**Background**

We run a group of care homes with our own technical service team. Residents need company, reminders and video calls between staff visits. We want a child-sized companion robot on wheels, with a screen for a face, a head that turns to people, and two arms with hands that wave and pass small things. A small robot workshop will build 30 a year.

**Goals**

- Screen of at least 9 inches, its centre 900 to 1,150 mm above the floor, for a seated resident.
- Reach of at least 400 mm from the shoulder. Each hand holds 0.2 kg at arm's length long enough to hand it over.
- Travel at 0.5 m/s on level floors and over bevelled door sills of 12 mm.
- Six hours on one charge at an average of 75 W, from a 12.8 V supply. Recharge within 12 hours from our 14.6 V, 4 A chargers, which have keyed three-pin 12 mm plugs.
- Our technicians reach batteries and electronics without removing arms or head.

**Constraints**

- Height at most 1,350 mm with arms raised; base at most 500 mm wide and 550 mm long; mass at most 30 kg.
- A 20 N push or pull from any side, 800 mm above the floor, must not tip it.
- It stops before a stair edge, and when its base touches a foot or shin.
- A latching stop 500 to 900 mm above the floor cuts the power to the motors of wheels, arms and head.
- Build cost about €15,000 a robot. Tooling for all its parts together may cost at most €20,000.
- The workshop has two fitters and no alignment fixtures.

**Design reasoning**

**What a resident's room asks for**

Three things pull against each other. The face must be a metre up, the base must stay narrow, and a 20 N push at 800 mm must not tip it. So the weight goes low. The base plate is 4 mm steel, 105 mm above the floor, with the batteries on it. From the deck to the waist the only frame is a 40 mm aluminium profile, sawn to length. A welded frame would do the same but needs a jig, and the profile's slots take the electronics tray anywhere.

For energy, 75 W for six hours is 450 Wh. One 12.8 V, 20 Ah pack holds 256 Wh, so I take two: 512 / 75 = 6.8 h. At 4 A, 40 Ah takes 10 h to charge.

**Keeping two drive wheels on a sill**

Two driven wheels and castors turn on the spot. If all are bolted to one plate, a sill under the castors lifts the drive wheels. Springs would cure that, but then a tall robot sways. Instead each drive wheel shares a rigid rocker with the castor behind it, on a 10 mm pin 80 mm behind the axle. The base stands on the two pins and the front castors. A 12 mm sill under a drive wheel turns the rocker about 6° against the base, and one under the front castors about 3°. The rocker meets the plate at 7° and 4°.

At 30 kg, starting at 1 m/s² takes 30 N plus 9 N of rolling drag: 39 × 0.075 / 2 = 1.5 N m a wheel. The gearmotors give 2 N m running and 4 peak. At 450°/s a 150 mm wheel runs 0.59 m/s. The wheel's load goes into two 6001 bearings in the rocker, not into the gearbox.

Five range sensors watch the floor. The front ones look 218 mm ahead of the front castors. Braking at 1.5 m/s² from 0.59 m/s takes 116 mm, and two readings add about 36. A laser scanner looks out through the arch in the skirt. Rubber safety edges run 18 to 50 mm above the floor. The front one is glued to the apron's steel lip and turns back with it round both front corners, its face outside skirt and castors; the other runs round the sides and rear.

**Arms for gestures, not for lifting**

Shoulder to elbow is 160 mm, elbow to wrist 150 and the hand 148.5. Five axes an arm let it wave and turn the palm. Custom gearboxes are out at this cost, so all arm and neck joints use two sizes of bus servo: 10.6 N m stall for shoulder pitch and roll, 4.1 N m for the rest. Their continuous rating is only a fifth of that.

I estimate the arm at 1.2 kg with its centre 135 mm out. Level and loaded, the shoulder needs 1.2 × 9.81 × 0.135 + 0.2 × 9.81 × 0.365 = 2.3 N m, against 2.1 rated. The elbow needs about 1 N m against 0.8. A larger servo would cure this and make the arm wider and heavier. The pose lasts only for a handover; the homes must say how long that is, and larger servos follow if these overheat sooner.

A servo's horn should not carry a link's tilting moment. Where horn and idler can both be held, at shoulder roll, elbow, neck tilt and neck roll, a fork does it. Elsewhere a hollow aluminium hub runs in a double-row angular contact bearing, and the lead passes through the hub. Neck pan, arm twist and wrist share one such layout. The head weighs about 1.5 kg. Nodded, with its centre some 60 mm off the tilt axis, it asks 0.9 N m against 0.8 rated and 4.1 stall; the nod must be cut if that overheats the servo.

Each hand has three fingers and a thumb. A motor at every finger joint will not fit, so one micro servo pulls one cord a digit, and a torsion spring at each pin opens it. At the rated 0.1 N m on a 6.8 mm radius the cord pulls 15 N, which is 71 N mm at a joint. The thumb's springs take up to 16 of that, so its tip presses with 55 / 38 = 1.4 N. With rubber at a friction of 0.7 on both sides that just holds 0.2 kg, before the cord's friction, still to be measured. For a handover the finger servos must pull twice as hard, 0.2 N m of their 0.28 at stall; the heating is to be tested.

**Covers without hard moulds**

The tooling limit rules out injection moulding. The large covers are ABS, vacuum formed over seven moulds: skirt, body front and rear, two flanks, and the two head shells. They need draft and 2.5 mm walls, and their openings are routed. Printing them would save the moulds but cost more in each robot. Arm shells, hands, chest covers and trim are sintered in PA12, which needs no tool and lets ribs, screw wells and servo pockets grow in one piece. Brackets and plates are laser cut and bent. Bearing housings are milled and hubs turned, because a bearing seat needs a fit that sintered nylon does not hold. In the arms, a turned sleeve gives the twist bearings that seat.

**Leads, fitting and service**

No joint that a lead crosses turns endlessly, so there are no slip rings. One flat lead runs down each arm with slack at the joints, and a short tail leaves it at each servo from shoulder roll to wrist. The harness climbs beside the column through rubber grips in the waist.

The fitters build upward: base plate, rockers, rails and apron; deck and column; electronics; skirt and flanks; chest, head and arms. Each shoulder drive is centred on its own bearing and only then screwed to the chest bridge, whose clearance holes take up the offset. That replaces a fixture. The front cover then slides on from the front. The packs go in from behind, and the rear cover closes them. Both covers come off with arms and head in place.

**What holds and what does not**

Two things asked for in these notes are not yet in the model that follows, a soft sleeve for the elbows and a slower reverse, and they hold up the release.

- Screen: met; 10.1 inches against 9, centre at 1,019 mm, within 900 to 1,150.
- Reach: met; 458 mm to the fingertip against 400.
- 0.2 kg at arm's length: to be tested. The arm's torque is under a quarter of stall and the finger servos' 0.2 / 0.28 = 71% of it, both above the continuous rating, so heating sets the time. Grip is also to be tested.
- Speed: met by calculation, 0.59 m/s against 0.5.
- Sills of 12 mm: the rocker's range suffices; traction is to be tested.
- Running time and recharge: met by calculation, 6.8 h against 6 with new packs (six need 450 / 512 = 88% of their capacity), and 10 h against 12 with the robot switched off while it charges, by a keyed three-pin 12 mm socket.
- Service access: met; covers and the chest's rear half draw off past the arms.
- Size: met; about 1,235 mm with the arms at their highest, base 424 by 474 mm over the safety edges, against 1,350 and 500 by 550.
- Mass: not shown; specified at 27.5 kg, which is my tally of the pieces and only 8% under 30, so the first robot must be weighed.
- 20 N push: to be tested. Backward is worst. Taking 21 kg on the pins and front castors, centred 85 mm ahead of the pins, 206 N × 85 / 750 = 23 N.
- Stair edge: 152 mm to stop against 218 mm of warning; to be tested on the homes' floors.
- Contact: to be tested. The edges stand ahead of the skirt all round: 237 - 214 = 23 mm in front, 25 at the front corners and 212 - 206.5 = 5.5 at the sides. A front castor swings out to 118 + 49 = 167 mm from the middle, well inside the edge at 212. An edge in the arch alone would leave the corners bare to a shin, and in a turn a castor could meet a foot first. Where front and side edges meet, a notch of 16 mm is too narrow for a shin. The test must show that the moulded corners switch too, and the sides before the skirt touches. From 0.25 m/s, the limit in reverse, braking takes 21 mm; the rear edge is 22 mm deep and can't give that much, so reverse must be slower.
- Stop: met; 690 mm up, within 500 to 900, on the back of the chest. It drops the relays that feed wheels, arms and head.
- Build cost and tooling: not costed; before release, parts and labour must be quoted against €15,000, moulds and other tooling against €20,000. Formed covers, sintered small parts, two sizes of joint servo and the shared twist layout serve them.

Other weak spots come from my own trades and stay open. No joint has a holding brake, so after a stop the arms and head sink slowly against their gearing; their force on a person must be measured, and brakes added if it hurts. Elbows and fingers are open, and only the servos' current limits keep a pinch low. Near people these stay at rated torque, and rise for a handover or a nod only as far as it needs. Each elbow's range ends at 95°, where the mouth of the crook is still 27 mm wide and a finger needs 25; at 130° the forearm would all but touch the upper arm. With the power cut, a raised forearm can still sink that far. Deeper in, the gaps are narrow at any angle, so a safe elbow is missed until a soft sleeve covers them. Its cut, its fixing to elbow and forearm and its room to fold have to be worked out. The sleeve's drag and the pinch left in the crook and in the robot's own fingers have to be measured, with the current limits set as high as a handover needs. The head hangs on one bent tongue, 36 by 3 mm. A 50 N shove at the crown, 131 mm above it, gives 50 × 131 / 54 = 121 MPa against a yield of 193. The same shove puts 11 N m on the tilt servo, which stalls at 4.1; its maker must say what the gears bear, and the neck needs a slipping clutch if that is less. It is a robot to talk to, not to lean on. Residents will lean on it all the same, and even 30 kg on a 550 mm base tips at 294 × 275 / 1,151 = 70 N at the crown. So it must not be left alone with anyone who needs a hold to stand. That misses the brief for those residents, who need company between staff visits too, and the homes must say before release whether they can keep to it.

design.py (build123d, millimetres) builds the pieces and their assembly, and ends with product, the parts list, where each made piece names the folder of its shop programs. Part 1 of 5:

FILE: design.py
"""Care robot: a rolling base, a vase-shaped body, two five-axis arms with four-digit hands, and a screen head on a three-axis neck.

The robot faces -y; its left is +x (side = 1). Arm pieces are drawn hanging: along -z, the elbow bending toward -y.
"""
import functools
import math
from bisect import bisect
from collections import defaultdict, namedtuple
from contextlib import contextmanager
from itertools import accumulate

from build123d import *


X, Y, Z = Vector(1, 0, 0), Vector(0, 1, 0), Vector(0, 0, 1)
SIDES = (1, -1)
CUT, KEEP = Mode.SUBTRACT, Mode.INTERSECT
UPRIGHT, HANGING, FACING = Plane((0, 0, 0), Z, Y), Plane((0, 0, 0), -Z, Y), Plane((0, 0, 0), Y, Z)
Holes = namedtuple("Holes", "d depth way points kind", defaults=("plain",))  # kind: plain, tap (through) or blind (tapped)
PITCH = {2: 0.4, 2.5: 0.45, 3: 0.5, 4: 0.7, 5: 0.8, 6: 1, 10: 1.5}
CLEAR = {2: 2.4, 2.5: 2.9, 3: 3.4, 4: 4.5, 5: 5.5, 6: 6.6, 10: 11}
PILOT = {2.2: 1.7, 2.9: 2.3}  # for tapping screws in nylon


def square(a, b):
    return [(i * a, j * b) for i in SIDES for j in SIDES]


def round_about(circle, count=4, first=45):
    return [(circle / 2 * math.cos(a), circle / 2 * math.sin(a)) for a in (math.radians(first + 360 * k / count) for k in range(count))]


def level(points, z):
    return [(x, y, z) for x, y in points]


# ---------------------------------------------------------------- the pose
NECK_POSE = dict(pan=5, tilt=0, roll=4)
ARM_POSE = {1: dict(pitch=61, roll=7, twist=-6, elbow=90, wrist=5), -1: dict(pitch=72, roll=12, twist=88, elbow=78, wrist=-6)}
BENT = 24  # at each pin of a digit that is partly shut
GRIP_POSE = {1: dict(fingers=0, thumb=BENT), -1: dict(fingers=BENT, thumb=BENT)}
NECK_RANGE = dict(pan=(-60, 60), tilt=(-20, 20), roll=(-10, 10))  # the controller limits nod and roll together, to keep the chin off the chest
ARM_RANGE = dict(pitch=(-40, 150), roll=(0, 90), twist=(-90, 90), elbow=(0, 95), wrist=(-90, 90))

# ---------------------------------------------------------------- bought units
Servo = namedtuple("Servo", "width length height nose horn proud circle screw along across")
BIG = Servo(33.5, 58.5, 44, 13.75, 26, 2.6, 22, 2.5, (8, 40), 24)  # bus servo of XM540 size
SMALL = Servo(28.5, 46.5, 34, 11.25, 20.5, 2, 16, 2, (8, 32), 12)  # bus servo of XM430 size
SERVO_SCREW, SERVO_THREAD, SERVO_FOOT, HORN_SUNK, HORN_PILOT = 2.5, 4.5, (8, 6), 3, 8
MICRO_W, MICRO_L, MICRO_H, MICRO_NOSE, MICRO_SHAFT, MICRO_ROOT, MICRO_TEETH = 8, 23.5, 17, 4.5, 4, 3.4, 15
MICRO_HUB, MICRO_ARMS, MICRO_HORN_Z = (7, 3), (13, 4, 2.4), 0.5  # the servo's own two-armed aluminium horn
B6001, B3805, B3806 = (12, 28, 8), (25, 37, 10), (30, 42, 10)  # ISO 15 bore, outside, width; the 38 series has two angular rows and bears a tilting moment by itself
SEAT_PRESS, SHAFT_PRESS = 0.02, 0.01  # outer rings in N7 seats, inner rings on m5
Clip = namedtuple("Clip", "piece groove t b")
CLIPS, CLIP_PLAY = {B3805: Clip("Snap ring", 24.2, 1.2, 1.75), B3806: Clip("Shoulder snap ring", 29.24, 0.64, 2.2)}, 0.1  # SW 25 and VSM-30
MOTOR_D, MOTOR_L, MOTOR_SHAFT, MOTOR_PILOT, MOTOR_CIRCLE = 36, 105, 8, 22, 28
BATTERY, PACKS, PACK_SOCKET_X = (128, 168, 76), 2, -40  # one pack on the other: each passes between the flanks, over the skirt
COMPUTER, FAN, SCANNER, SENSOR = (115, 38, 115), 50, 38, (20, 12, 6)
VESA = 75

# ---------------------------------------------------------------- drives and chassis
TRACK, WHEEL_D, WHEEL_W = 338, 150, 30
AXLE_Z = WHEEL_D / 2
BLOCK_X, BLOCK_L, BLOCK_W, BLOCK_LOW, MOTOR_PLATE_T = 112, 34, 62, 20, 4
COLLAR_D, COLLAR_L, SET_SCREW_AT, SPACER_L, KEY, KEY_L = 20, 15, 8, 8, 4, 20
PLATE_Z, PLATE_T, PLATE_R, PLATE_SIDE, PLATE_REAR = 105, 4, 6, 140, 184
PLATE_TOP = PLATE_Z + PLATE_T
EDGE_BREAK, TAB_NECK = 0.3, 1  # brushed off the cut edges of base plate and rails; the plate's bends begin so far outside its outline
# Each drive wheel shares a rocker with the castor behind it. The robot stands without springs on the two pivots and the front castors, and the wheels keep their share of its weight on a sill.
ROCKER_X, PIVOT_Y, PIVOT_Z, PIVOT_BOSS, ROCKER_SEAT = BLOCK_X + BLOCK_L / 2, 80, 50, 12, 84
ROCK = (-4, 7)  # wheel down and up, as far as a bevelled sill of 15 under any one wheel needs; at both ends the rocker meets the base plate
BUSH, BUSH_FLANGE, PIVOT_PLAY = (10, 12, 10), (18, 1), (0.04, 0.4)  # ISO 3547 flanged bushes; play round the pin and along it
HANGER_T, HANGER_W = 4, 36
HANGER_SCREWS = [(7, s * 10) for s in SIDES]
FRONT_CASTORS, REAR_CASTOR_Y = [(s * 118, -150) for s in SIDES], 160  # as far out as they can swivel under the skirt
CASTOR_D, CASTOR_TRAIL, CASTOR_STEM = 60, 18, 10
POSTS, POST_D = square(112, 50), 16
DECK_Z, DECK_T, DECK_R = 300, 4, 5
DECK_TOP = DECK_Z + DECK_T
# a strap stands at each end of the packs, held by the base plate at its foot and by the deck at its head
STRAP_T, STRAP_R, STRAP_W, HOOK_W, STRAP_X, STRAP_SCREW_Y, STRAP_SCREW_Z, STRAP_END, PAN_T = 4, 5, 30, 16, {1: 32, -1: 0}, 100, 320, 9, 1.5
STRAP_SCREWS = [(x, s * STRAP_SCREW_Y) for s, x in STRAP_X.items()]
FOAM_T, FOAM_GAP = 4, 2.8  # free and squeezed, under the straps' hooks and behind the display
PACK_EDGE, PACK_PLAY, PACK_Z = 2, 0.3, PLATE_TOP + PAN_T  # the radius of a pack's edges, and its room to the tray's sides and the straps
STRAP_Y, STRAP_H, HOOK_X = BATTERY[1] / 2 + PACK_PLAY, PACKS * BATTERY[2] + FOAM_GAP, -(STRAP_W + HOOK_W) / 2 - STRAP_T
SCANNER_Y, SCANNER_LUGS = -143, [(s * 23.5, 0) for s in SIDES]
APRON_Y, APRON_T, APRON_W, APRON_TOP = -174, 3, 286, 140
SHELF_Z, LIP_Y = 64, -204  # the apron steps over the front castors; its lip meets the floor before the robot can tip
EDGE_LOW, EDGE_H, EDGE_DEPTH = 18, 32, 30  # the safety edges reach as low as any metal behind them; the front one stands 23 ahead of the skirt
EDGE_Z = EDGE_LOW + EDGE_H / 2
# a second edge runs on a rail under the skirt, from ahead of one drive wheel round the rear to ahead of the other
RAIL_T, RAIL_R, RAIL_X, RAIL_FRONT, RAIL_REAR, RAIL_EDGE_DEPTH = 3, 4, TRACK / 2 + WHEEL_W / 2 + 3, -80, 212, 22
EDGE_X, EDGE_END = RAIL_X + RAIL_T + RAIL_EDGE_DEPTH - EDGE_DEPTH, RAIL_FRONT - RAIL_T - RAIL_EDGE_DEPTH - 3  # the front edge turns back outside the castors, flush with the second one, and ends 3 ahead of it
RAIL_EAR, RAIL_EAR_REACH, RAIL_SCREW_IN, RAIL_SHELF_W, RAIL_POSTS = 28, 22, 12, 40, [(s * 50, 172) for s in SIDES]
RAIL_EAR_X, RAIL_EAR_Y = TRACK / 2 - 4, 105
RAIL_SCREWS = [(s * x, y) for s in SIDES for x, y in ((RAIL_EAR_X, RAIL_FRONT - RAIL_T - RAIL_R - RAIL_SCREW_IN), (RAIL_X - RAIL_R - RAIL_SCREW_IN, RAIL_EAR_Y))]
# Each range sensor looks from its eye at a spot. The spots on the floor lie outside the wheels' tracks, 218 ahead of the front castors and 192 or more behind the rear ones.
Sight = namedtuple("Sight", "eye spot")
FRONT_SIGHTS = [Sight((k * 100, -192, 110), (k * 200, -350, 0)) for k in (1, 0, -1)]
REAR_SIGHTS = [Sight((28, 132, 232), (215, 370, 0)), Sight((0, 126, 236), (0, 1000, 236)), Sight((-28, 132, 232), (-215, 370, 0))]
POD_WALL, POD_WAY, POD_SPIGOT, POD_SEAT = 2, 6, 8.4, 9
BAR_HALF, BAR_Z, BAR_T, BAR_SCREWS, REAR_POD = 116, (98, 123), 4, [(s * 50, 110) for s in SIDES], (44, (222, 250))
APRON_SCREWS = [(s * 39, 84) for s in SIDES]
COLUMN, COLUMN_R, COLUMN_TOP, COLUMN_SLOT, COLUMN_PORTS, PORT_D = 40, 4.5, 600, 8.2, square(14.5, 14.5), 4.2
TRAY_T, TRAY_HALF, TRAY_Z, TRAY_SCREW_Z = 2, 106, (310, 527), (460, 500)
STAY_X, STAY_Z, STAY_W = 128, 478, 24  # a flank that is leant on comes to rest on the tray
COMPUTER_Z, FAN_AT, FAN_LUGS = 372, (84, 372), [(20, 20), (-20, -20)]
BOARD_T, BOARD, BOARD_HOLES, BOARD_AT, STANDOFF = 1.6, (92, 92), square(42, 42), (57, 479), 8
POWER_PLUGS = dict(lower=(4, -39), upper=(28, -39), switch=(-28, -18), charge=(-31, -39), computer=(-39, -18), fan=(-41, 6), strip=(-41, -4), chest=(-41, 22), state=(-30.5, 40.5), wheels=(-16, 40), servos=(13, 40.5))
BLADE_FUSES = [(8, -23.5), (32, -23.5), (22, 32)]  # each holder has a peg
MOTOR_PLUGS = dict(supply=(28, 40), left=(-21, -39), right=(21, -39), usb=(-34, 20), edge=(40, -12), rail=(40, -24), state=(10, 38))
FRONT_PLUGS, REAR_PLUGS = [(-41, v) for v in (0, -12, -24)], [(u, 42) for u in (-31, -19, -7)]  # one for each range sensor, on the motor board
HUB_PLUGS = dict(supply=(18, -46), usb=(-18, -46), pan=(0, -36), neck=(0, -24), ring=(4, 1), power=(10, -8), stop=(-10, -8), reset=(-10, 1))
ARM_PLUGS = dict(supply=(37, -46), data=(50, -24), pitch=(46, -6))  # of the right arm, on the hub board
SOCKETS, SOCKET_Y = (-36, -18, 0, 18, 36), 25.5  # of the computer

# ---------------------------------------------------------------- skirt and body
SHEET = 2.5  # wall of the formed covers
GLUE, PLAY = 0.2, 0.8  # bond line inside a formed cover, and room between two of them
# from the middle outward: x, half length, height, fullness
SKIRT_HALF = [(0, 211, 204, 2.6), (70, 211, 204, 2.6), (105, 213, 211, 2.6), (140, 215, 224, 2.7), (165, 211, 212, 3), (190, 200, 188, 3.5), (207, 190, 182, 3.8)]
SKIRT_ROWS = [(s * x, -y, y, 0, z, n) for s in (-1, 1) for x, y, z, n in SKIRT_HALF[s > 0:][::s]]
SKIRT_LOW, SKIRT_EDGE, SKIRT_DRAFT, SKIRT_SCREW_Y, SKIRT_SCREW_Z = 62, 14, 3, 105, 78
SKIRT_MID, SKIRT_SIDE = SKIRT_LOW - 10, SKIRT_HALF[-1][0]
# half of the arch on the skirt's front, from its foot to past the middle: x, y, z, corner radius
ARCH, ARCH_SLANT = [(148, -215, 40, 0), (146, -213, 88, 45), (112, -199, 131, 65), (30, -187, 139, 300), (-16, -187, 139, 8), (-16, -187, 40, 0)], 20
# z, left, right, front, rear, fullness
BODY_ROWS = [(z, -a, a, f, r, n) for z, a, f, r, n in [(135, 154, -162, 116, 2.8), (250, 154, -160, 116, 2.8), (380, 152, -152, 116, 2.8), (462, 149, -145, 116, 2.8), (485, 145, -142, 113, 2.8),
                                                         (505, 137, -139, 105, 2.8), (530, 122, -131, 96, 2.8), (560, 103, -106, 82, 2.9), (608, 75, -64, 56, 3)]]
BODY_MID, BODY_LOW, BODY_TOP, BODY_BACK, BODY_DRAFT, SEAM = -5, 150, 596, 116, 2.5, 0.6
HEM = [(48, 163.5, 160), (92, 175.5, 60), (138, 218, 0)]  # the front cover ends just over the skirt, and so draws off forward: x, z, corner radius
REAR_LOW, FLANK_X, FLANK_TOP = 200, 74, 523  # cooling air enters under the rear cover
UNDERLAY, LINING = SHEET + PLAY, SHEET + GLUE
# edges of the white covers over the grey flanks, seen square to the body's corner: across, z, corner radius
FRONT_EDGE = [(-16, 130, 0), (-16, 205, 0), (-41, 182, 4.5), (-35, 400, 300), (-27, 464, 50), (2, 498, 60), (50, 513, 100), (130, 513, 0), (130, 130, 0)]
REAR_EDGE = [(-10, 130, 0), (-8, 400, 300), (-2, 464, 50), (25, 498, 60), (60, 513, 80), (130, 513, 0), (130, 130, 0)]
NECKLINE_X, STRIP_W, STRIP_LOW, STRIP_TOP = 76, 52, 295, 526
STRIP = Plane((0, -144.5, 411), X, (0, -10, 1))  # the face of the lenses
FIELD_PITCH, LENS, LENS_T, WELL = 45, (42, 41), 3, 14
FIELDS = [k * FIELD_PITCH for k in (2, 1, 0, -1, -2)]
STRIP_BOARD, STRIP_SCREWS = (40, 212), [(0, s * 1.5 * FIELD_PITCH) for s in SIDES]
DECK_FRONT, FOOT_X, FOOT_W, FOOT_SCREW_Z = -122, 30, 8, 283
LEDGE_T, LEDGE_SCREWS = 6, [(112, -28), (112, 6)]
REAR_SCREW_Z, SWITCH_Z, JACK_Z, JACK_D = (322, 437), 398, 276, 12
VENTS = [(s * 45, z) for s in SIDES for z in range(340, 421, 16)]

# ---------------------------------------------------------------- chest
WALL, PUSH = 2.2, 0.15  # of sintered covers, and their room a side round what is pushed into them
CHEST_HALF, CHEST_Y, CHEST_Z, CHEST_R = 82, (-56, 58), (598, 860), 18
BREAST_HALF, BREAST_Y, BREAST_TOP, BREAST_ARCH, BREAST_SCREWS = 66, -72, 848, (34, 674), [(s * 51, z) for s in SIDES for z in (625, 833)]
RING_Z, RING_D, PANEL = 780, (86, 105), (58, 48)
BREAST_LINE, BREAST_LINE_Z, WAIST_RIB, WAIST_RIB_Z = (62, 2.5), 839, (44, 6), 633  # the groove over the ring, and the rib in the black arch
RING_PLUG = (0, -24)
RING_LEDS, RING_SCREWS, RING_BOARD_Y = round_about(sum(RING_D) / 2, 12, 15), [(s * 36, 0) for s in SIDES], -64.6
WAIST_Z, WAIST_T, WAIST_HALF, WAIST_WAYS = 597, 20, 36, [(s * 38, 0) for s in SIDES]
FRAME_X, FRAME_T, FRAME_HALF, FRAME_TOP, WINDOW_R, SEAT_LIP = 70, 8, 30, 833, 7, 1.75
WAIST_SCREWS, COVER_SCREWS = [(s * 18, WAIST_Z + WAIST_T / 2) for s in SIDES], [(s * 14, z) for s in SIDES for z in (659, 742)]
BRIDGE_Y, BRIDGE_Z, BRIDGE_SCREW_Z = BIG.width / 2, (745, 855), (760, 823)
HUB_BOARD, HUB_BOARD_Z, HUB_BOARD_HOLES, SPACER_H = (112, 92), 790, square(51, 38), 6
STOP_AT, STOP_D, STOP_WALL, RESET_AT, RESET_D = (0, 690), 22, 4, (-42, 690), 12  # on the back of the chest, in reach of a seated person

# ---------------------------------------------------------------- arms
SHOULDER_X, SHOULDER_Z, UPPER_ARM, FOREARM, WRIST = 137, 796, 160, 130, 150
PITCH_HORN_X, YOKE_T, YOKE_REACH, YOKE_W, YOKE_CIRCLE, YOKE_PILOT = 58, 4, 32, 36, 26, 16
YOKE_PLAY, YOKE_WAY, GUARD_R, GUARD_SLOT = 0.4, YOKE_W / 2 + 2, YOKE_REACH - 1, 4.8  # beside the yoke's legs no slot is 5 wide, and its back sweeps the guard at one distance
SHOULDER_HUB_L, SHOULDER_HUB_FLOOR, SHOULDER_HUB_BORE = SHOULDER_X - YOKE_REACH - YOKE_T - PITCH_HORN_X, 12, 13
SHOULDER_SEAT_DEPTH, CAP_D, CAP_T, CAP_CIRCLE = 6, 56, 6, 49
HUB_FLOOR, HUB_BORE, HUB_SEAT, HUB_D, HUB_L, HUB_SCREW_AT = 2, 21, 10, 32, 36, 31
Window = namedtuple("Window", "width height r at inner")  # a lead's way into a hub: it passes a servo plug of 9.5 x 3.8 beside the flat lead
HUB_WINDOW, SHOULDER_WINDOW, LEAD_WAY = Window(14, 6, 2.5, 5, 7), Window(11, 9, 3, 6, 3), (12, 7, 2)
SLEEVE_D, SLEEVE_LIP, SLEEVE_FLANGE = 42, 1.5, (45, 2.5)
TWIST_HORN, TWIST_GAP, WRIST_HORN = 82, 104, 108  # from shoulder and elbow
CUFF_D, CUFF_BORE, CUFF_DEPTH, CUFF_SCREW_AT = (50, 46), 36, 15, 36
SPIGOT_H, PALM_BOARD_D, PALM_BOARD_SCREWS, PALM_PLUGS = CUFF_DEPTH - 4, 34, [(0, s * 13.5) for s in SIDES], square(3.6, 5.2)
# along the link, left, right, front, rear, fullness
UPPER_ROWS = [(-30, -31, 31, -35, 35, 4), (30, -31, 31, -34, 37, 3.6), (56, -30, 30, -31, 41, 3.3), (84, -30, 30, -30, 41, 3.1), (TWIST_GAP, -29, 29, -29, 34, 2.4)]
ELBOW_ROWS = [(TWIST_GAP + 1 - UPPER_ARM, -29, 29, -29, 31, 2.3), (-42, -31, 31, -29, 30, 2.7), (-14, -31, 31, -27, 27, 3.4)]
FOREARM_ROWS = [(-30, -31, 31, -30, 28, 5), (20, -31, 31, -31, 28, 5), (72, -33, 33, -38, 28, 4.2), (WRIST_HORN, -33, 33, -38, 28, 4), (FOREARM, -32, 32, -34, 28, 3.2)]
PALM_ROWS = [(0, -30, 30, -20, 20, 3), (16, -33, 33, -19, 19, 3.6), (46, -32, 32, -17, 17, 4), (65, -31, 31, -12, 12, 4.5)]
TONGUE_HALF, TONGUE_R, CHEEK_IN, CHEEK_R, CROOK = 18.5, 22.5, 21.5, 26, 30.5
FOLD = 130  # the elbow's shape would let it shut so far; its range ends sooner, with room for a finger at the mouth of the crook
CHEEK_WEB_Z = 7  # the wall between the cheeks ends here, still 1 thick
UPPER_SCREWS = [(s * x, -z) for s in SIDES for x, z in ((25, 32), (23.5, 88))]
TOWER_BORE, TOWER_MOUTH_Y = 6, 24  # behind this the upper arm's screw wells are open to the side, so that their rims stay 1 thick
FOREARM_SCREW, CUFF_SCREWS = (0, -57), [(s * 26, -WRIST_HORN - 7) for s in SIDES]
CUFF_LINE_Z, CUFF_LINE = 10 - FOREARM, (1.2, 0.6)  # the fine groove round the forearm, behind the wrist
KNUCKLE, FINGER_X, SEGMENTS, FINGER_W, FINGER_R, PIN_D = 73.5, (-22, 0, 22), (37, 21, 17), 16, 7.5, 2
FINGER_FAN = 3  # of the outer fingers
PIN_HOLES = Holes(PIN_D + 0.2, FINGER_W, X, [(-FINGER_W / 2, 0, 0)])  # the pin is bonded in the fork
FINGER_RANGE, THUMB_RANGE, CORD_ARM = (90, 90, 90), (60, 60), 4.8
# a torsion spring at each pin opens the digit and keeps its cord taut: music wire, 0.13 N mm a degree, wound 60 degrees when straight
SPRING_WIRE, SPRING_D, SPRING_COILS, SPRING_W, SPRING_LEG, SPRING_WOUND = 0.55, 5.5, 7, 4.4, 10, 60
PAD_D, PAD_T, PAD_SUNK, PAD_Z, PAD_SLOPE, TIP_R = 8, 2, 1, -17, 30, 9  # rubber pads on base and tip
THUMB_AT, THUMB_SPLAY = (21, -30, -19), 10
SPOOL_D, SPOOL_H, SPOOL_CORE, GROOVE_Z = 15.5, 5, 13, 3.5
MICRO_Y, FINGER_SERVOS, THUMB_SERVO_Z, LID_Y, LID_Z, LID_SCREWS = -5, [(x, -44) for x in (-17, 0, 17)], -16, -6, (-7.5, -58), [(s * 8.5, -29) for s in SIDES]

# ---------------------------------------------------------------- neck and head; head sizes count from its centre
NECK_Y, PAN_HORN_Z, TILT_Z = BRIDGE_Y - SMALL.width / 2, 846, 930.25
NECK_PLATE, NECK_T, NECK_SCREWS = (68, 50), 11, [(s * 26, BRIDGE_Y + FRAME_T / 2 - NECK_Y) for s in SIDES]
HINGE_T, HINGE_REACH, HINGE_W, SOCKET_D, SOCKET_WALL = 3, 24, 26, 40, 3
ROLL_RISE, HEAD_RISE = HINGE_REACH + HINGE_T + SMALL.length - SMALL.nose, 22.5
FACE_Y, HEAD_SEAM, HEAD_BACK, HEAD_FULL = -66, -40, 64, 4.4
BEZEL_ROWS = [(FACE_Y, -145, 145, -134, 134, HEAD_FULL), (HEAD_SEAM + 10, -147, 147, -136, 136, HEAD_FULL)]
SKULL_ROWS = [(HEAD_SEAM - 10, -147, 147, -136, 136, HEAD_FULL), (HEAD_BACK, -141, 141, -130, 130, HEAD_FULL)]
FACE_HALF, FACE_Z, FACE_R, CHEEK_Z = 113, (-94, 71), 12, (-58, -68)
SLOT_AT, SLOT, EYE_AT, EYE_D, POD_D, POD_HOLE = (-14, 110), (135, 19), (82, 121), 28, 38, 39
MICROPHONES = [(s * 55, 0) for s in SIDES]
EAR_AT, EAR_D, EAR_X = (-6, 28), 58, 153
EAR_PEGS, PEG_D = [(EAR_AT[0], EAR_AT[1] + s * 14) for s in SIDES], 6
SCREEN, SCREEN_Z, GLASS_T, SCREEN_T = (234, 150), 4, 2, 5.5
GLASS_Y = FACE_Y + SHEET + 2
CARRIER_Y, CARRIER_T = GLASS_Y + GLASS_T + SCREEN_T + FOAM_GAP, 3
CARRIER_SCREWS, HEAD_POSTS = [(s * 60, SCREEN_Z + k * 84) for s in SIDES for k in SIDES], square(52, 64)
SPEAKER_AT, SPEAKER_LUGS, DRIVER_AT, FOAM_X = (88, -22), (32, -32), (0, 56), 108
SOUND_HOLES = [(s * 78 + x, z - 22) for s in SIDES for x, z in [(0, 0), *round_about(18, 6, 0), *round_about(36, 12, 0)]]
NECK_NOTCH = (44, 44)  # half width, and how far back


# ---------------------------------------------------------------- features
def block(x, y, z, mode=Mode.ADD):
    with Locations((sum(x) / 2, sum(y) / 2, sum(z) / 2)):
        Box(*(abs(b - a) for a, b in (x, y, z)), mode=mode)


def rods(d, length, way, points, mode=Mode.ADD):
    with Locations(*(Plane(p, z_dir=way) for p in points)):
        Cylinder(d / 2, length, align=(Align.CENTER, Align.CENTER, Align.MIN), mode=mode)


def drilled(pattern):
    """How deep the drill goes at its full diameter."""
    return pattern.depth + (3 * PITCH[pattern.d] if pattern.kind == "blind" else 0)


def drill(*patterns):
    for h in patterns:
        rods(h.d, h.depth, h.way, h.points, CUT)
        if h.kind == "blind":
            rods(h.d - PITCH[h.d], drilled(h), h.way, h.points, CUT)


def outline(corners):
    """A closed polygon of (u, v) or (u, v, corner radius)."""
    with BuildSketch(mode=Mode.PRIVATE) as sketch:
        points = [c[:2] for c in corners]
        turning = sum(a[0] * b[1] - b[0] * a[1] for a, b in zip(points, points[1:] + points[:1]))
        Polygon(*(points if turning > 0 else points[::-1]), align=None)
        for u, v, *r in corners:
            if r and r[0]:
                fillet(sketch.vertices().sort_by_distance((u, v, 0))[0], r[0])
    return sketch.sketch


def rectangle(width, height, r=0):
    return outline([(i * width / 2, j * height / 2, r) for i, j in ((1, 1), (-1, 1), (-1, -1), (1, -1))])


def slot(length, width):
    with BuildSketch(mode=Mode.PRIVATE) as sketch:
        SlotOverall(length, width)
    return sketch.sketch


def both_ways(half):
    """The corners of an outline that is symmetric about u = 0, from those of its right half."""
    return [*half, *((-c[0], *c[1:]) for c in half[::-1] if c[0])]


def prism(sketch, plane, depth, mode=Mode.ADD):
    extrude(plane * sketch, depth, dir=plane.z_dir, mode=mode)


def turned(profile, mode=Mode.ADD):
    """Revolves corners (radius, z) about z."""
    revolve(Plane.XZ * outline(profile), Axis.Z, mode=mode)


def across(y):
    """A sketch plane in x and z that extrudes from y toward the front."""
    return Plane.XZ.offset(-y)


def flap(sheet, at, heading, width, t, r, angle, length=0, corner=0):
    """Bends the sheet up (or down) at the edge point "at", adds a plain flange of that length, and gives the flange's plane: y runs away from the bend."""
    way = sheet.x_dir.rotate(Axis((0, 0, 0), sheet.z_dir), heading)
    root = Plane(sheet.from_local_coords(at), way.cross(sheet.z_dir), sheet.z_dir)
    axis = Axis(root.from_local_coords((0, 0, t + r if angle > 0 else -r)), root.x_dir * math.copysign(1, angle))
    revolve(Plane(root.from_local_coords((0, 0, t / 2)), root.x_dir, way) * rectangle(width, t), axis, abs(angle))
    turn = lambda v: v.rotate(Axis((0, 0, 0), axis.direction), abs(angle))
    plane = Plane(axis.position + turn(root.origin - axis.position), root.x_dir, turn(root.z_dir))
    if length:
        prism(outline(both_ways([(width / 2, 0), (width / 2, length, corner)])), plane, t)
    return plane


def deburred(sheet, t):
    """A bent sheet with the cut edges of its outline and windows broken on both faces."""
    normals = defaultdict(list)
    with BuildPart() as part:
        add(sheet)
        for face in part.faces():
            for edge in face.edges():
                normals[edge].append(face.normal_at(edge @ 0.5))
        chamfer([e for e, n in normals.items() if abs(n[0].dot(n[-1])) < 0.5 and not e.is_closed and abs(e.length - t) > 1e-3], EDGE_BREAK)
    return part.part


# ---------------------------------------------------------------- sculpted forms
def graded(rows, start, end):
    """Rows (along, u0, u1, v0, v1, fullness) on smooth curves through the given ones; they lie closer where an end is rounded with that radius."""
    rates = [[(q - p) / (b[0] - a[0]) for p, q in zip(a, b)] for a, b in zip(rows, rows[1:])]
    slopes = [rates[0], *([2 * p * q / (p + q) if p * q > 0 else 0 for p, q in zip(a, b)] for a, b in zip(rates, rates[1:])), rates[-1]]

    def row(x, less=0.0):
        k = min(max(bisect([r[0] for r in rows], x) - 1, 0), len(rows) - 2)
        h = rows[k + 1][0] - rows[k][0]
        t = (x - rows[k][0]) / h
        r = [(1 + 2 * t) * (1 - t) ** 2 * a + t * (1 - t) ** 2 * h * p + t * t * (3 - 2 * t) * b + t * t * (t - 1) * h * q for a, b, p, q in zip(rows[k], rows[k + 1], slopes[k], slopes[k + 1])]
        return (x, r[1] + less, r[2] - less, r[3] + less, r[4] - less, r[5])

    turns = [math.radians(a) for a in range(0, 90, 15)]
    first, last = rows[0][0] + start, rows[-1][0] - end
    fine = [first + (last - first) * k / 200 for k in range(201)]
    step = lambda x: min((last - first) / 22, 20, *(r / 4 + abs(x - at) / 4 for r, at in ((start, first), (end, last)) if r))
    run = [0, *accumulate((b - a) / step(a) for a, b in zip(fine, fine[1:]))]
    count = round(run[-1])
    return [*(row(first - start * math.cos(a), start * (1 - math.sin(a))) for a in turns if start),
            *(row(fine[min(bisect(run, run[-1] * k / count + 1e-9) - 1, 200)]) for k in range(count + 1)),
            *(row(last + end * math.cos(a), end * (1 - math.sin(a))) for a in turns[::-1] if end)]


def ring(x, u0, u1, v0, v1, n, mid, lean, count):
    """Points at even steps round one section, widest at mid. n: 2 is an ellipse, 6 nearly square. lean: the draft of its upper and lower half."""
    mid, points = (v0 + v1) / 2 if mid is None else mid, []
    for side, high, draft in ((1, v1 - mid, lean[0]), (-1, v0 - mid, lean[1])):
        turns = [(math.cos(k * math.pi / 300), math.sin(k * math.pi / 300) if 0 < k < 300 else 0) for k in range(301)]
        polar = [(c / (f := (abs(c) ** n + s ** n) ** (1 / n)), s / f) for c, s in turns]
        fine = [(x, (u0 + u1) / 2 + side * c * ((u1 - u0) / 2 - abs(high) * s * math.tan(math.radians(draft))), mid + high * s) for c, s in polar]
        run = [0, *accumulate(math.dist(a, b) for a, b in zip(fine, fine[1:]))]
        for k in range(count // 2):
            i = bisect(run, s := run[-1] * k / (count // 2)) - 1
            points.append(Vector(fine[i]) + (Vector(fine[i + 1]) - Vector(fine[i])) * ((s - run[i]) / (run[i + 1] - run[i])))
    return points[3 * count // 4:] + points[:3 * count // 4]


def form(rows, at, under=0.0, start=0, end=0, mid=None, lean=(0, 0), taper=0.0, count=28):
    """A smooth solid along the x of "at", or what lies so far under its skin. start, end: the edge radius of a closed end; taper: draft of the ends."""
    rings = [[Vector(p.X * (1 - taper * (p.Z - (mid or 0))), p.Y, p.Z) for p in ring(*r, mid, lean, count)] for r in graded(rows, start, end)]
    skin, rings = rings, []
    for i, points in enumerate(skin):
        moved = []
        for k, p in enumerate(points):
            round_it = (points[(k + 1) % count] - p).normalized() + (p - points[k - 1]).normalized()
            along = sum(((skin[j + 1][k] - skin[j][k]).normalized() for j in (i - 1, i) if 0 <= j < len(skin) - 1), Vector())
            out = round_it.cross(along).normalized()
            if i in (0, len(skin) - 1):
                way = 1 if i else -1
                closed = Vector(way, 0, way * taper * (points[0].X / (1 - taper * (points[0].Z - (mid or 0))))).normalized()
                out = closed if (end if i else start) else Vector(0, out.Y, out.Z) / (1 - out.X ** 2)
            moved.append(at.from_local_coords(p - out * under))
        rings.append(Wire([Edge.make_spline(moved, periodic=True, parameters=list(range(count + 1)))]))
    return Solid.make_loft(rings)


# ---------------------------------------------------------------- standard parts and bought units
def hex_socket(across_flats, top, depth):
    prism(outline(round_about(across_flats / math.cos(math.pi / 6), 6)), Plane.XY.offset(top - depth), depth, CUT)


def shank(d, length):
    return [(0, -length), (0.38 * d, -length), (d / 2, 0.12 * d - length)]


def make_cap_screw(d, length):
    head, key = {2: (3.8, 1.5), 2.5: (4.5, 2), 3: (5.5, 2.5), 4: (7, 3), 5: (8.5, 4), 6: (10, 5)}[d]
    with BuildPart() as part:
        turned([*shank(d, length), (d / 2, 0), (head / 2, 0), (head / 2, 0.9 * d), (head / 2 - 0.1 * d, d), (0, d)])
        hex_socket(key, d, 0.55 * d)
    return part.part


def make_button_screw(d, length):
    head, key = {3: (5.7, 2), 4: (7.6, 2.5), 5: (9.5, 3)}[d]
    with BuildPart() as part:
        turned([*shank(d, length), (d / 2, 0), (head / 2, 0), (head / 2, 0.1 * d), (0.38 * head, 0.38 * d), (0.62 * key, 0.55 * d), (0, 0.55 * d)])
        hex_socket(key, 0.55 * d, 0.35 * d)
    return part.part


def make_sunk_screw(d, length):
    with BuildPart() as part:
        turned([*shank(d, length), (d / 2, -0.62 * d), (1.12 * d, 0), (0, 0)])
        hex_socket(2, 0, 1.3)
    return part.part


def make_tapping_screw(d, length):
    with BuildPart() as part:
        turned([(0, -length), (0.1 * d, -length), (d / 2, 0.8 * d - length), (d / 2, 0), (0.95 * d, 0), (0.95 * d, 0.48 * d), (0.62 * d, 0.83 * d), (0, 0.83 * d)])
        for a, b in ((0.45, 0.1), (0.1, 0.45)):
            block((-a * d, a * d), (-b * d, b * d), (0.35 * d, d), CUT)
    return part.part


def make_set_screw(d, length):
    with BuildPart() as part:
        turned([*shank(d, length), (d / 2, 0), (0, 0)])
        hex_socket(d / 2, 0, d / 2)
    return part.part


def make_ring(bore, outside, height):
    with BuildPart() as part:
        turned([(bore / 2, 0), (outside / 2, 0), (outside / 2, height), (bore / 2, height)])
    return part.part


def make_nut(d, across_flats, height):
    with BuildPart() as part:
        with BuildSketch():
            RegularPolygon(across_flats / 2, 6, major_radius=False)
            Circle(d / 2, mode=CUT)
        extrude(amount=height)
    return part.part


def make_lock_nut():
    with BuildPart() as part:
        add(make_nut(10, 16, 8.4))
        turned([(0, 0), (8, 0), (9.3, 1), (9.3, 7.4), (8, 8.4), (0, 8.4)], KEEP)
        turned([(5, 8.4), (7.5, 8.4), (7.5, 10.3), (6.4, 11.4), (5, 11.4)])
    return part.part


def make_pin():
    with BuildPart() as part:
        rods(PIN_D, FINGER_W, Z, [(0, 0, 0)])
        chamfer(part.edges().filter_by(GeomType.CIRCLE), 0.2)
    return part.part


def make_race(size, outer):
    bore, outside, width = size
    between = bore + 0.32 * (outside - bore)
    return make_ring(between + 0.1, outside, width) if outer else make_ring(bore, between, width)


def make_snap_ring(clip):
    with BuildPart() as part:
        add(make_ring(clip.groove, clip.groove + 2 * clip.b, clip.t))
        block((-20, 0), (-1.5, 1.5), (0, clip.t), CUT)
    return part.part


def spring_legs(angle):
    """Root and way of a finger spring's legs: over the back of the pin, into the segment before and the one after."""
    x, r = (SPRING_W - SPRING_WIRE) / 2 - 0.05, SPRING_D / 2
    return [(Vector(x, r, 0), Z), (Vector(-x, r, 0).rotate(Axis.X, -angle), -Z.rotate(Axis.X, -angle))]


def make_finger_spring(angle):
    with BuildPart() as part:
        add(Plane((-SPRING_W / 2, 0, 0), z_dir=X) * make_ring(SPRING_D - SPRING_WIRE - 0.1, SPRING_D + SPRING_WIRE + 0.1, SPRING_W))
        for root, way in spring_legs(angle):
            rods(SPRING_WIRE, SPRING_LEG, way, [root])
    return part.part


def make_finger_pad():
    with BuildPart() as part:
        turned([(0, 0), (PAD_D / 2, 0), (0.42 * PAD_D, -PAD_T), (0, -PAD_T)])
    return part.part


def make_key():
    with BuildPart() as part:  # DIN 6885 A
        with BuildSketch():
            SlotOverall(KEY_L, KEY)
        extrude(amount=KEY)
    return part.part


def span(servo):
    """From the face of the horn to that of the idler."""
    return servo.height + 2 * servo.proud


def case_holes(servo):
    middle, tail = -span(servo) / 2, servo.nose - servo.length
    sides = [Holes(SERVO_SCREW, SERVO_THREAD, X * -s, [(s * servo.width / 2, -a, middle + k * servo.across / 2) for a in servo.along for k in SIDES]) for s in SIDES]
    return [*sides, Holes(SERVO_SCREW, SERVO_THREAD, Y, [(x, tail, middle + z) for x, z in square(*SERVO_FOOT)])]


def horn_holes(servo, idler):
    faces = [(0, -Z), (-span(servo), Z)][:1 + idler]  # of each face's eight holes, the four that are used
    return [Holes(servo.screw, servo.proud + HORN_SUNK, way, level(round_about(servo.circle), z)) for z, way in faces]


def servo_shaft(servo, idler, play):
    horn, shaft, deep, end = servo.horn / 2 + 2 * play, 4 + play, servo.proud + HORN_SUNK + play, span(servo)
    tail = [(shaft, deep - end), (horn, deep - end), (horn, -end), (0, -end)] if idler else [(shaft, -16 + play), (7 + play, -16 + play), (7 + play, -20 - play), (0, -20 - play)]
    return [(0, 0), (horn, 0), (horn, -deep), (shaft, -deep), *tail]


def make_servo_case(servo, idler):
    with BuildPart() as part:
        with BuildSketch(Plane.XY.offset(-servo.proud)), Locations((0, servo.nose - servo.length / 2)):
            RectangleRounded(servo.width, servo.length, 2)
        extrude(amount=-servo.height)
        turned(servo_shaft(servo, idler, 0.04), CUT)
        drill(*case_holes(servo))
        for s in SIDES:  # the two keyed bus sockets
            block((s * servo.width / 2, s * (servo.width / 2 - 5)), (-sum(servo.along) / 2 - 5, -sum(servo.along) / 2 + 5), (-span(servo) / 2 - 2, -span(servo) / 2 + 2), CUT)
    return part.part


def make_servo_horn(servo, idler):
    with BuildPart() as part:
        turned(servo_shaft(servo, idler, 0))
        drill(*horn_holes(servo, idler), Holes(HORN_PILOT, 1.5, -Z, [(0, 0, 0)]))
    return part.part


MICRO_THREAD = Holes(2, 6, -Z, [(0, 0, MICRO_HORN_Z + MICRO_HUB[1])])


def make_micro_case():
    with BuildPart() as part:
        block((-MICRO_W / 2, MICRO_W / 2), (MICRO_NOSE - MICRO_L, MICRO_NOSE), (-MICRO_H, 0))
        turned([(0, 0), (2.04, 0), (2.04, -3.96), (2.8, -3.96), (2.8, -6.04), (0, -6.04)], CUT)
    return part.part


def micro_spline(more=0.0):
    tips, roots = (round_about(d + more, MICRO_TEETH, first) for d, first in ((MICRO_SHAFT, 0), (MICRO_ROOT, 180 / MICRO_TEETH)))
    return outline([corner for tooth in zip(tips, roots) for corner in tooth])


def make_micro_shaft():
    with BuildPart() as part:
        turned([(0, MICRO_HORN_Z), (MICRO_SHAFT / 2, MICRO_HORN_Z), (MICRO_SHAFT / 2, -4), (2.7, -4), (2.7, -6), (0, -6)])
        prism(micro_spline(), Plane.XY.offset(MICRO_HORN_Z), MICRO_HUB[1])
        drill(MICRO_THREAD)
    return part.part


def micro_horn(more, mode):
    rods(MICRO_HUB[0] + 2 * more, MICRO_HUB[1], Z, [(0, 0, 0)], mode)
    prism(slot(MICRO_ARMS[0] + 2 * more, MICRO_ARMS[1] + 2 * more), Plane.XY, MICRO_ARMS[2] + more, mode)


def make_micro_horn():
    with BuildPart() as part:
        micro_horn(0, Mode.ADD)
        prism(micro_spline(0.02), Plane.XY, MICRO_HUB[1], CUT)
    return part.part


MOTOR_THREADS = Holes(3, 7, -Z, level(round_about(MOTOR_CIRCLE), 0))


def make_gearmotor_case():
    with BuildPart() as part:  # planetary gearbox, motor and encoder
        r = MOTOR_D / 2
        turned([(0, -MOTOR_L), (r - 2, -MOTOR_L), (r - 2, -93), (r - 0.2, -93), (r - 0.2, -40), (r, -40), (r, 0), (MOTOR_PILOT / 2, 0), (MOTOR_PILOT / 2, 2), (0, 2)])
        turned([(0, 2), (4.03, 2), (4.03, -9.95), (7, -9.95), (7, -14.05), (0, -14.05)], CUT)
        drill(MOTOR_THREADS)
    return part.part


def make_gearmotor_shaft():
    with BuildPart() as part:
        turned([(0, 20), (3.5, 20), (MOTOR_SHAFT / 2, 19.5), (MOTOR_SHAFT / 2, -10), (6.9, -10), (6.9, -14), (0, -14)])
        block((-5, 5), (-5, -3), (5, 21), CUT)
    return part.part


def make_wheel():
    with BuildPart() as part:
        r, bore = WHEEL_D / 2, B6001[0] / 2
        turned([(bore, 0), (16, 0), (16, 10, 2), (56, 10, 2), (56, 0), (r, 0, 8), (r, WHEEL_W, 8), (56, WHEEL_W), (56, 20, 2), (16, 20, 2), (16, WHEEL_W), (bore, WHEEL_W)])
        block((-KEY / 2, KEY / 2), (0, bore + 1.8), (0, WHEEL_W), CUT)
        drill(Holes(20, WHEEL_W, Z, level(round_about(72, 6), 0)))
    return part.part


CASTOR_SEAT, FRONT_STEM, REAR_STEM = 76, (PLATE_Z, PLATE_Z + 18), (ROCKER_SEAT, ROCKER_SEAT + 14)
SWIVEL = [(0, CASTOR_SEAT - 8), (9, CASTOR_SEAT - 8), (9, CASTOR_SEAT - 5), (6, CASTOR_SEAT - 5), (6, CASTOR_SEAT), (19, CASTOR_SEAT), (19, CASTOR_SEAT + 4)]


def make_castor_stem(shoulder, tip):
    with BuildPart() as part:
        turned([*SWIVEL, (CASTOR_STEM / 2, CASTOR_SEAT + 4), (CASTOR_STEM / 2, tip), (0, tip)])
        prism(outline(round_about(22 / math.cos(math.pi / 6), 6, 0)), Plane.XY.offset(CASTOR_SEAT + 4), shoulder - CASTOR_SEAT - 4)
    return part.part


def make_castor_fork():
    with BuildPart() as part:
        hub, top = CASTOR_D / 2, CASTOR_SEAT - 0.05
        prism(outline([(-16, top - 6), (16, top - 6), (CASTOR_TRAIL + 10, hub - 9, 7), (CASTOR_TRAIL - 9, hub - 9, 7)]), Plane.YZ.offset(-14), 28)
        block((-11.1, 11.1), (-40, 50), (0, top - 10), CUT)
        rods(40, 10, -Z, [(0, 0, top)])
        turned([(0, CASTOR_SEAT - 8.05), (9.1, CASTOR_SEAT - 8.05), (9.1, CASTOR_SEAT - 4.95), (6.04, CASTOR_SEAT - 4.95), (6.04, CASTOR_SEAT), (0, CASTOR_SEAT)], CUT)
        rods(6, 28, X, [(-14, CASTOR_TRAIL, hub)])
    return part.part


def make_castor_wheel():
    with BuildPart() as part:
        turned([(3.04, -11), (CASTOR_D / 2, -11, 6), (CASTOR_D / 2, 11, 6), (3.04, 11)])
    return part.part


def make_battery():
    with BuildPart() as part:
        with BuildSketch():
            RectangleRounded(*BATTERY[:2], 6)
        extrude(amount=BATTERY[2])
        fillet(part.faces().filter_by(Axis.Z).edges(), PACK_EDGE)
        block((PACK_SOCKET_X - 8, PACK_SOCKET_X + 8), (BATTERY[1] / 2 - 8, BATTERY[1] / 2), (BATTERY[2] / 2 - 4, BATTERY[2] / 2 + 4), CUT)  # keyed XT60 socket
    return part.part


COMPUTER_THREADS = Holes(4, 8, Z, level(square(VESA / 2, VESA / 2), 0))


def make_computer():
    with BuildPart() as part:  # VESA 75 on its underside, sockets in its end
        with BuildSketch():
            RectangleRounded(COMPUTER[0], COMPUTER[2], 12)
        extrude(amount=COMPUTER[1])
        drill(COMPUTER_THREADS)
        for y in SOCKETS:
            block((-COMPUTER[0] / 2, 8 - COMPUTER[0] / 2), (y - 7, y + 7), (SOCKET_Y - 3.5, SOCKET_Y + 3.5), CUT)
    return part.part


def make_grommet(hole, t):
    r = hole / 2
    with BuildPart() as part:
        turned([(r - 2, -2), (r - 0.5, -2), (r + 0.8, 0), (r, 0), (r, t), (r + 2.5, t), (r + 2.5, t + 1.5, 1), (r - 2, t + 1.5, 1)])
    return part.part


GRIPPED = [(5, (0, 6)), (4, (-5, -1)), (4, (5, -1)), (3, (0, -7))]  # each hole's diameter and place


def make_cable_grip():
    r = WAIST_WAY_D / 2
    with BuildPart() as part:  # drawn free, 0.2 a side over its hole
        turned([(0, -10), (r - 0.8, -10), (r + 0.2, -8), (r + 0.2, 0), (r + 2, 0), (r + 2, 2), (0, 2)])
        drill(*(Holes(d, 12, Z, [(*at, -10)]) for d, at in GRIPPED))
    return part.part


def make_fan():
    with BuildPart() as part:
        with BuildSketch():
            RectangleRounded(FAN, FAN, 4)
            Circle(FAN / 2 - 1.5, mode=CUT)
            Circle(11)
            with PolarLocations(17, 5):
                Rectangle(14.5, 5)
        extrude(amount=10)
        drill(Holes(CLEAR[3], 10, Z, level(square(*FAN_LUGS[0]), 0)))
    return part.part


def make_scanner():
    with BuildPart() as part:
        with BuildSketch():
            RectangleRounded(SCANNER, SCANNER, 6)
        extrude(amount=14)
        with BuildSketch():
            SlotOverall(SCANNER + 17, 8)
        extrude(amount=3)
        rods(35, 31, Z, [(0, 0, 0)])
        drill(Holes(CLEAR[3], 3, Z, level(SCANNER_LUGS, 0)))
    return part.part


def make_safety_edge():
    face, side, bend = LIP_Y - APRON_T, EDGE_X + EDGE_DEPTH, 2 * APRON_T
    with BuildPart() as part:  # made to length, with moulded corners
        prism(outline(both_ways([(side, EDGE_END, 10), (side, face - EDGE_DEPTH, bend + EDGE_DEPTH)])), Plane.XY.offset(EDGE_LOW), EDGE_H)
        fillet(part.faces().filter_by(Axis.Z).edges(), 6)
        prism(outline(both_ways([(EDGE_X, 0), (EDGE_X, face, bend)])), Plane.XY.offset(EDGE_LOW), EDGE_H, CUT)
        add(Plane((0, face, EDGE_Z), z_dir=Y) * make_ring(3.4, 7.8, APRON_T + 2))  # its lead's moulded bush
    return part.part


def rail_outline(more):
    """What lies so far outside the rail's inner face, as far as its two ends."""
    x, front, rear, r = RAIL_X + more, RAIL_FRONT - more, RAIL_REAR + more, RAIL_R + more
    return outline(both_ways([(x, front, r), (x, rear, r)]))


def make_rail_edge():
    with BuildPart() as part:  # made to length, with moulded corners
        prism(rail_outline(RAIL_T + RAIL_EDGE_DEPTH), Plane.XY.offset(EDGE_LOW), EDGE_H)
        fillet(part.faces().filter_by(Axis.Z).edges(), 6)
        prism(rail_outline(RAIL_T), Plane.XY.offset(EDGE_LOW), EDGE_H, CUT)
        block((-APRON_W / 2, APRON_W / 2), (0, -200), (0, 100), CUT)
    return part.part


def make_bush():
    (bore, outside, length), (flange, t) = BUSH, BUSH_FLANGE
    with BuildPart() as part:
        turned([(bore / 2, -t), (flange / 2, -t), (flange / 2, 0), (outside / 2, 0), (outside / 2, length - t - 0.5), (outside / 2 - 0.3, length - t), (bore / 2, length - t)])
    return part.part


def make_range_sensor():
    with BuildPart() as part:  # it looks along z
        with BuildSketch():
            RectangleRounded(*SENSOR[:2], 1.5)
        extrude(amount=SENSOR[2])
        drill(Holes(2.5, 0.5, -Z, [(s * 2, 0, SENSOR[2]) for s in SIDES]))
    return part.part


SLOT_NUT_THREAD = Holes(5, 5, -Z, [(0, 0, 0)])


def make_slot_nut():
    with BuildPart() as part:
        block((-6.5, 6.5), (-10, 10), (-5, 0))
        drill(SLOT_NUT_THREAD)
    return part.part


def make_stop_button():
    with BuildPart() as part:  # IEC 60947-5-1, for a 22 mm hole
        turned([(0, -42), (10, -42), (10, -14), (STOP_D / 2, -14), (STOP_D / 2, 0), (14.5, 0), (14.5, 5), (9, 5), (9, 13), (20, 14), (20, 23, 5), (0, 25)])
    return part.part

def make_reset_button():
    r = RESET_D / 2
    with BuildPart() as part:
        turned([(0, -18), (r - 1, -18), (r - 1, -10), (r, -10), (r, 0), (r + 2.5, 0), (r + 2.5, 2), (r - 1.5, 3), (r - 1.5, 5, 1), (0, 5)])
    return part.part


def make_rocker_switch():
    with BuildPart() as part:
        block((-9.5, 9.5), (-6.35, 6.35), (-11, 0))
        block((-3.9, 3.9), (-2.4, 2.4), (-17.1, -11))
        block((-10.5, 10.5), (-7.5, 7.5), (0, 2))
        prism(outline([(-8.3, 2), (8.3, 2), (8.3, 5), (-8.3, 3)]), across(5), 10)
    return part.part


def make_charge_socket():
    r = JACK_D / 2
    with BuildPart() as part:  # GX12: three pins in a keyed bore
        turned([(0, -13), (r - 2, -13), (r - 2, -8), (r, -8), (r, 0), (r + 1.5, 0), (r + 1.5, 2), (r, 2), (r, 7), (r - 1.2, 7), (r - 1.2, -2), (0, -2)])
        block((-0.8, 0.8), (r - 2, r - 1), (-2, 6))
        rods(1, 7, Z, level(round_about(4.6, 3, -90), -2))
    return part.part


def make_display():
    with BuildPart() as part:  # the driver board sits on its back
        block((-SCREEN[0] / 2, SCREEN[0] / 2), (0, SCREEN_T), (-SCREEN[1] / 2, SCREEN[1] / 2))
        block((DRIVER_AT[0] - 32, DRIVER_AT[0] + 32), (SCREEN_T, SCREEN_T + 12), (DRIVER_AT[1] - SCREEN_Z - 20, DRIVER_AT[1] - SCREEN_Z + 20))
    return part.part


def make_depth_camera():
    with BuildPart() as part:
        prism(slot(SLOT[0] - 5, SLOT[1] - 5), across(0), -10)
        drill(Holes(8, 1, Y, [(x, 0, 0) for x in (-35, -12, 12, 35)]), Holes(2, 1, Y, [(x, 0, z) for x, z in MICROPHONES]))
    return part.part


def make_video_camera():
    with BuildPart() as part:
        r = EYE_D / 2
        turned([(0, -17), (r, -17), (r, 0, 2), (6, 0), (4, -2), (0, -1.5)])
    return part.part


def make_speaker():
    with BuildPart() as part:
        with BuildSketch():
            RectangleRounded(28, 54, 4)
        extrude(amount=16)
        with BuildSketch():
            SlotOverall(72, 9, rotation=90)
        extrude(amount=3)
        drill(Holes(CLEAR[3], 3, Z, [(0, y, 0) for y in SPEAKER_LUGS]), Holes(22, 1.5, -Z, [(0, 0, 16)]))
    return part.part


# ---------------------------------------------------------------- wheel drives; drawn along z from the rocker's inner face, y up
SEAT_AT = BLOCK_L - 2 * B6001[2]
AXLE_END = TRACK / 2 + WHEEL_W / 2 - BLOCK_X - 0.5
KEY_AT = TRACK / 2 - BLOCK_X
FLANGE_SCREWS = square(24, 7)
BLOCK_FLANGE = Holes(4, 9, Z, level(FLANGE_SCREWS, 0), "blind")
BLOCK_KEEPERS = Holes(4, 7, -Z, [(s * 17.2, 0, BLOCK_L) for s in SIDES], "blind")
PIVOT = (PIVOT_Y, PIVOT_Z - AXLE_Z)
BLOCK_ACCESS = Holes(6, 15, Y, [(0, -BLOCK_LOW, SET_SCREW_AT)])
BLOCK_BORE = 24
AXLE_SET = Holes(4, 7, Y, [(0, -COLLAR_D / 2, SET_SCREW_AT)], "tap")
AXLE_TIP = Holes(5, 12, -Z, [(0, 0, AXLE_END)], "blind")
MOTOR_SUNK, SINK_D = Holes(CLEAR[3], MOTOR_PLATE_T, -Z, level(round_about(MOTOR_CIRCLE), 0)), 6.8


def rocker_top(x, angle):
    """The point of the rocker's top that lies on the base plate when it has rocked so far."""
    return x, PIVOT[1] + (PLATE_Z - PIVOT_Z) / math.cos(math.radians(angle)) + (x - PIVOT[0]) * math.tan(math.radians(angle))


def castor_thread(side):
    return Holes(CASTOR_STEM, 17, Y, [(side * REAR_CASTOR_Y, ROCKER_SEAT - AXLE_Z, BLOCK_L / 2)], "tap")


@functools.cache
def make_left_rocker():
    (x, y), nose, tail, shelf, (down, up) = PIVOT, BLOCK_W / 2, REAR_CASTOR_Y + 16, ROCKER_SEAT - AXLE_Z, ROCK
    under = [(-nose, -BLOCK_LOW, 8), (x - 35, -BLOCK_LOW, 20), (x - 7, y - PIVOT_BOSS, 12), (x + 7, y - PIVOT_BOSS, 12), (tail - 42, shelf, 12), (tail, shelf, 3)]
    over = [(*rocker_top(tail, down), 3), (*rocker_top(tail - 54, down), 8), (x + 6, y + PIVOT_BOSS, 12), (nose + 3, -4, 12), (*rocker_top(nose - 3, up), 6), (*rocker_top(-nose, up), 6)]
    with BuildPart() as part:
        prism(outline([*under, *over]), Plane.XY, BLOCK_L)
        seat = (B6001[1] - SEAT_PRESS) / 2
        turned([(0, 0), (BLOCK_BORE / 2, 0), (BLOCK_BORE / 2, SEAT_AT), (seat, SEAT_AT), (seat, BLOCK_L - 0.4), (seat + 0.4, BLOCK_L), (0, BLOCK_L)], CUT)
        drill(Holes(BUSH[1] - SEAT_PRESS, BLOCK_L, Z, [(x, y, 0)]))
        chamfer([e for e in part.edges().filter_by(GeomType.CIRCLE) if math.dist(tuple(e.arc_center)[:2], PIVOT) < 0.01], 0.4)
        drill(BLOCK_FLANGE, BLOCK_KEEPERS, BLOCK_ACCESS, castor_thread(1))
    return part.part


def make_right_rocker():
    return mirrored(make_left_rocker())


HANGER_GAP, HANGER_DROP = BLOCK_L + 2 * BUSH_FLANGE[1] + PIVOT_PLAY[1], PLATE_Z - PIVOT_Z
HANGER_TAPS = Holes(5, HANGER_T, -Z, level(HANGER_SCREWS, HANGER_DROP), "tap")


def make_hanger():
    heel, foot = HANGER_GAP / 2 - HANGER_T, Plane.XY.offset(HANGER_DROP - HANGER_T)
    with BuildPart() as part:  # two of these angles, toe to toe under the base plate, carry a pivot pin; its axis is x
        prism(outline([(0.5, -HANGER_W / 2, 2), (heel, -HANGER_W / 2), (heel, HANGER_W / 2), (0.5, HANGER_W / 2, 2)]), foot, HANGER_T)
        leg = flap(foot, (heel, 0), 0, HANGER_W, HANGER_T, HANGER_T, -90)
        prism(outline(both_ways([(HANGER_W / 2, 0), (HANGER_W / 2, 2 * HANGER_T), (PIVOT_BOSS - 1, HANGER_DROP - 2 * HANGER_T + PIVOT_BOSS, 9)])), leg, HANGER_T)
        drill(Holes(CLEAR[5], HANGER_T, X, [(HANGER_GAP / 2, 0, 0)]), HANGER_TAPS)
    return part.part


def make_motor_plate():
    with BuildPart() as part:
        with BuildSketch():
            RectangleRounded(BLOCK_W, MOTOR_D, 14)
            Circle(MOTOR_PILOT / 2 + 0.1, mode=CUT)
            with Locations(*FLANGE_SCREWS):
                Circle(CLEAR[4] / 2, mode=CUT)
        extrude(amount=-MOTOR_PLATE_T)
        with Locations(*MOTOR_SUNK.points):
            CounterSinkHole(MOTOR_SUNK.d / 2, SINK_D / 2, counter_sink_angle=90)
    return part.part


AXLE_SEAT, AXLE_STUB = B6001[0] + SHAFT_PRESS, B6001[0] - 0.04  # the wheel slides onto the stub
AXLE_SHAPE = [(COLLAR_D / 2 - 0.5, 1), (COLLAR_D / 2, 1.5), (COLLAR_D / 2, 1 + COLLAR_L), (8, 1 + COLLAR_L), (8, SEAT_AT),
              (AXLE_SEAT / 2, SEAT_AT), (AXLE_SEAT / 2, BLOCK_L), (AXLE_STUB / 2, BLOCK_L + 1), (AXLE_STUB / 2, AXLE_END - 0.5), (AXLE_STUB / 2 - 0.5, AXLE_END)]
AXLE_SOCKET = Holes(MOTOR_SHAFT + 0.02, 17, Z, [(0, 0, 1)])
KEYWAY_FLOOR = B6001[0] / 2 - 2.5


def make_axle():
    with BuildPart() as part:
        turned([(0, 1), *AXLE_SHAPE, (0, AXLE_END)])
        drill(AXLE_SOCKET, AXLE_SET, AXLE_TIP)
        with BuildSketch(Plane((0, KEYWAY_FLOOR, KEY_AT), Z, Y)):  # DIN 6885
            SlotOverall(KEY_L, KEY)
        extrude(amount=KEY, mode=CUT)
    return part.part


# ---------------------------------------------------------------- chassis
def drive_frame(side):
    return Plane((side * BLOCK_X, 0, AXLE_Z), Y * side, X * side).location


def on_skirt(side, y, z, under=0.0):
    """A point on the skirt's flat side, and the way out there."""
    out = Vector(side * math.cos(math.radians(SKIRT_DRAFT)), 0, math.sin(math.radians(SKIRT_DRAFT)))
    return Vector(side * (SKIRT_SIDE - (z - SKIRT_MID) * math.tan(math.radians(SKIRT_DRAFT))), y, z) - out * under, out


TAB_X = on_skirt(1, 0, PLATE_Z - PLATE_R + 0.5, SHEET)[0].X - PLATE_R - PLATE_T
PLATE_FRONT, TAB_W, FRONT_TAB_W = APRON_Y + PLATE_R + PLATE_T, 30, 176
PLATE_TAPS = [Holes(5, PLATE_T, -Z, level([*STRAP_SCREWS, *RAIL_SCREWS], PLATE_T), "tap"),
              Holes(3, PLATE_T, -Z, [(x, SCANNER_Y + y, PLATE_T) for x, y in SCANNER_LUGS], "tap"),
              Holes(5, PLATE_T, Y, [(x, APRON_Y, z - PLATE_Z) for x, z in APRON_SCREWS], "tap"),
              *(Holes(4, PLATE_T + 0.2, -on_skirt(s, 0, 0)[1], [on_skirt(s, k * SKIRT_SCREW_Y, SKIRT_SCREW_Z, SHEET - 0.1)[0] - Z * PLATE_Z for k in SIDES], "tap") for s in SIDES)]
REAR_WAYS = [(s * 82, 66) for s in SIDES]  # beside the battery, clear of its way out
PLATE_WAYS, WAY_D, PLATE_WINDOW = [(45, -100), *REAR_WAYS], 20, (96, 130, 15)
DRIVE_SCREWS = [(s * ROCKER_X + k * x, PIVOT_Y + y) for s in SIDES for k in SIDES for x, y in HANGER_SCREWS]
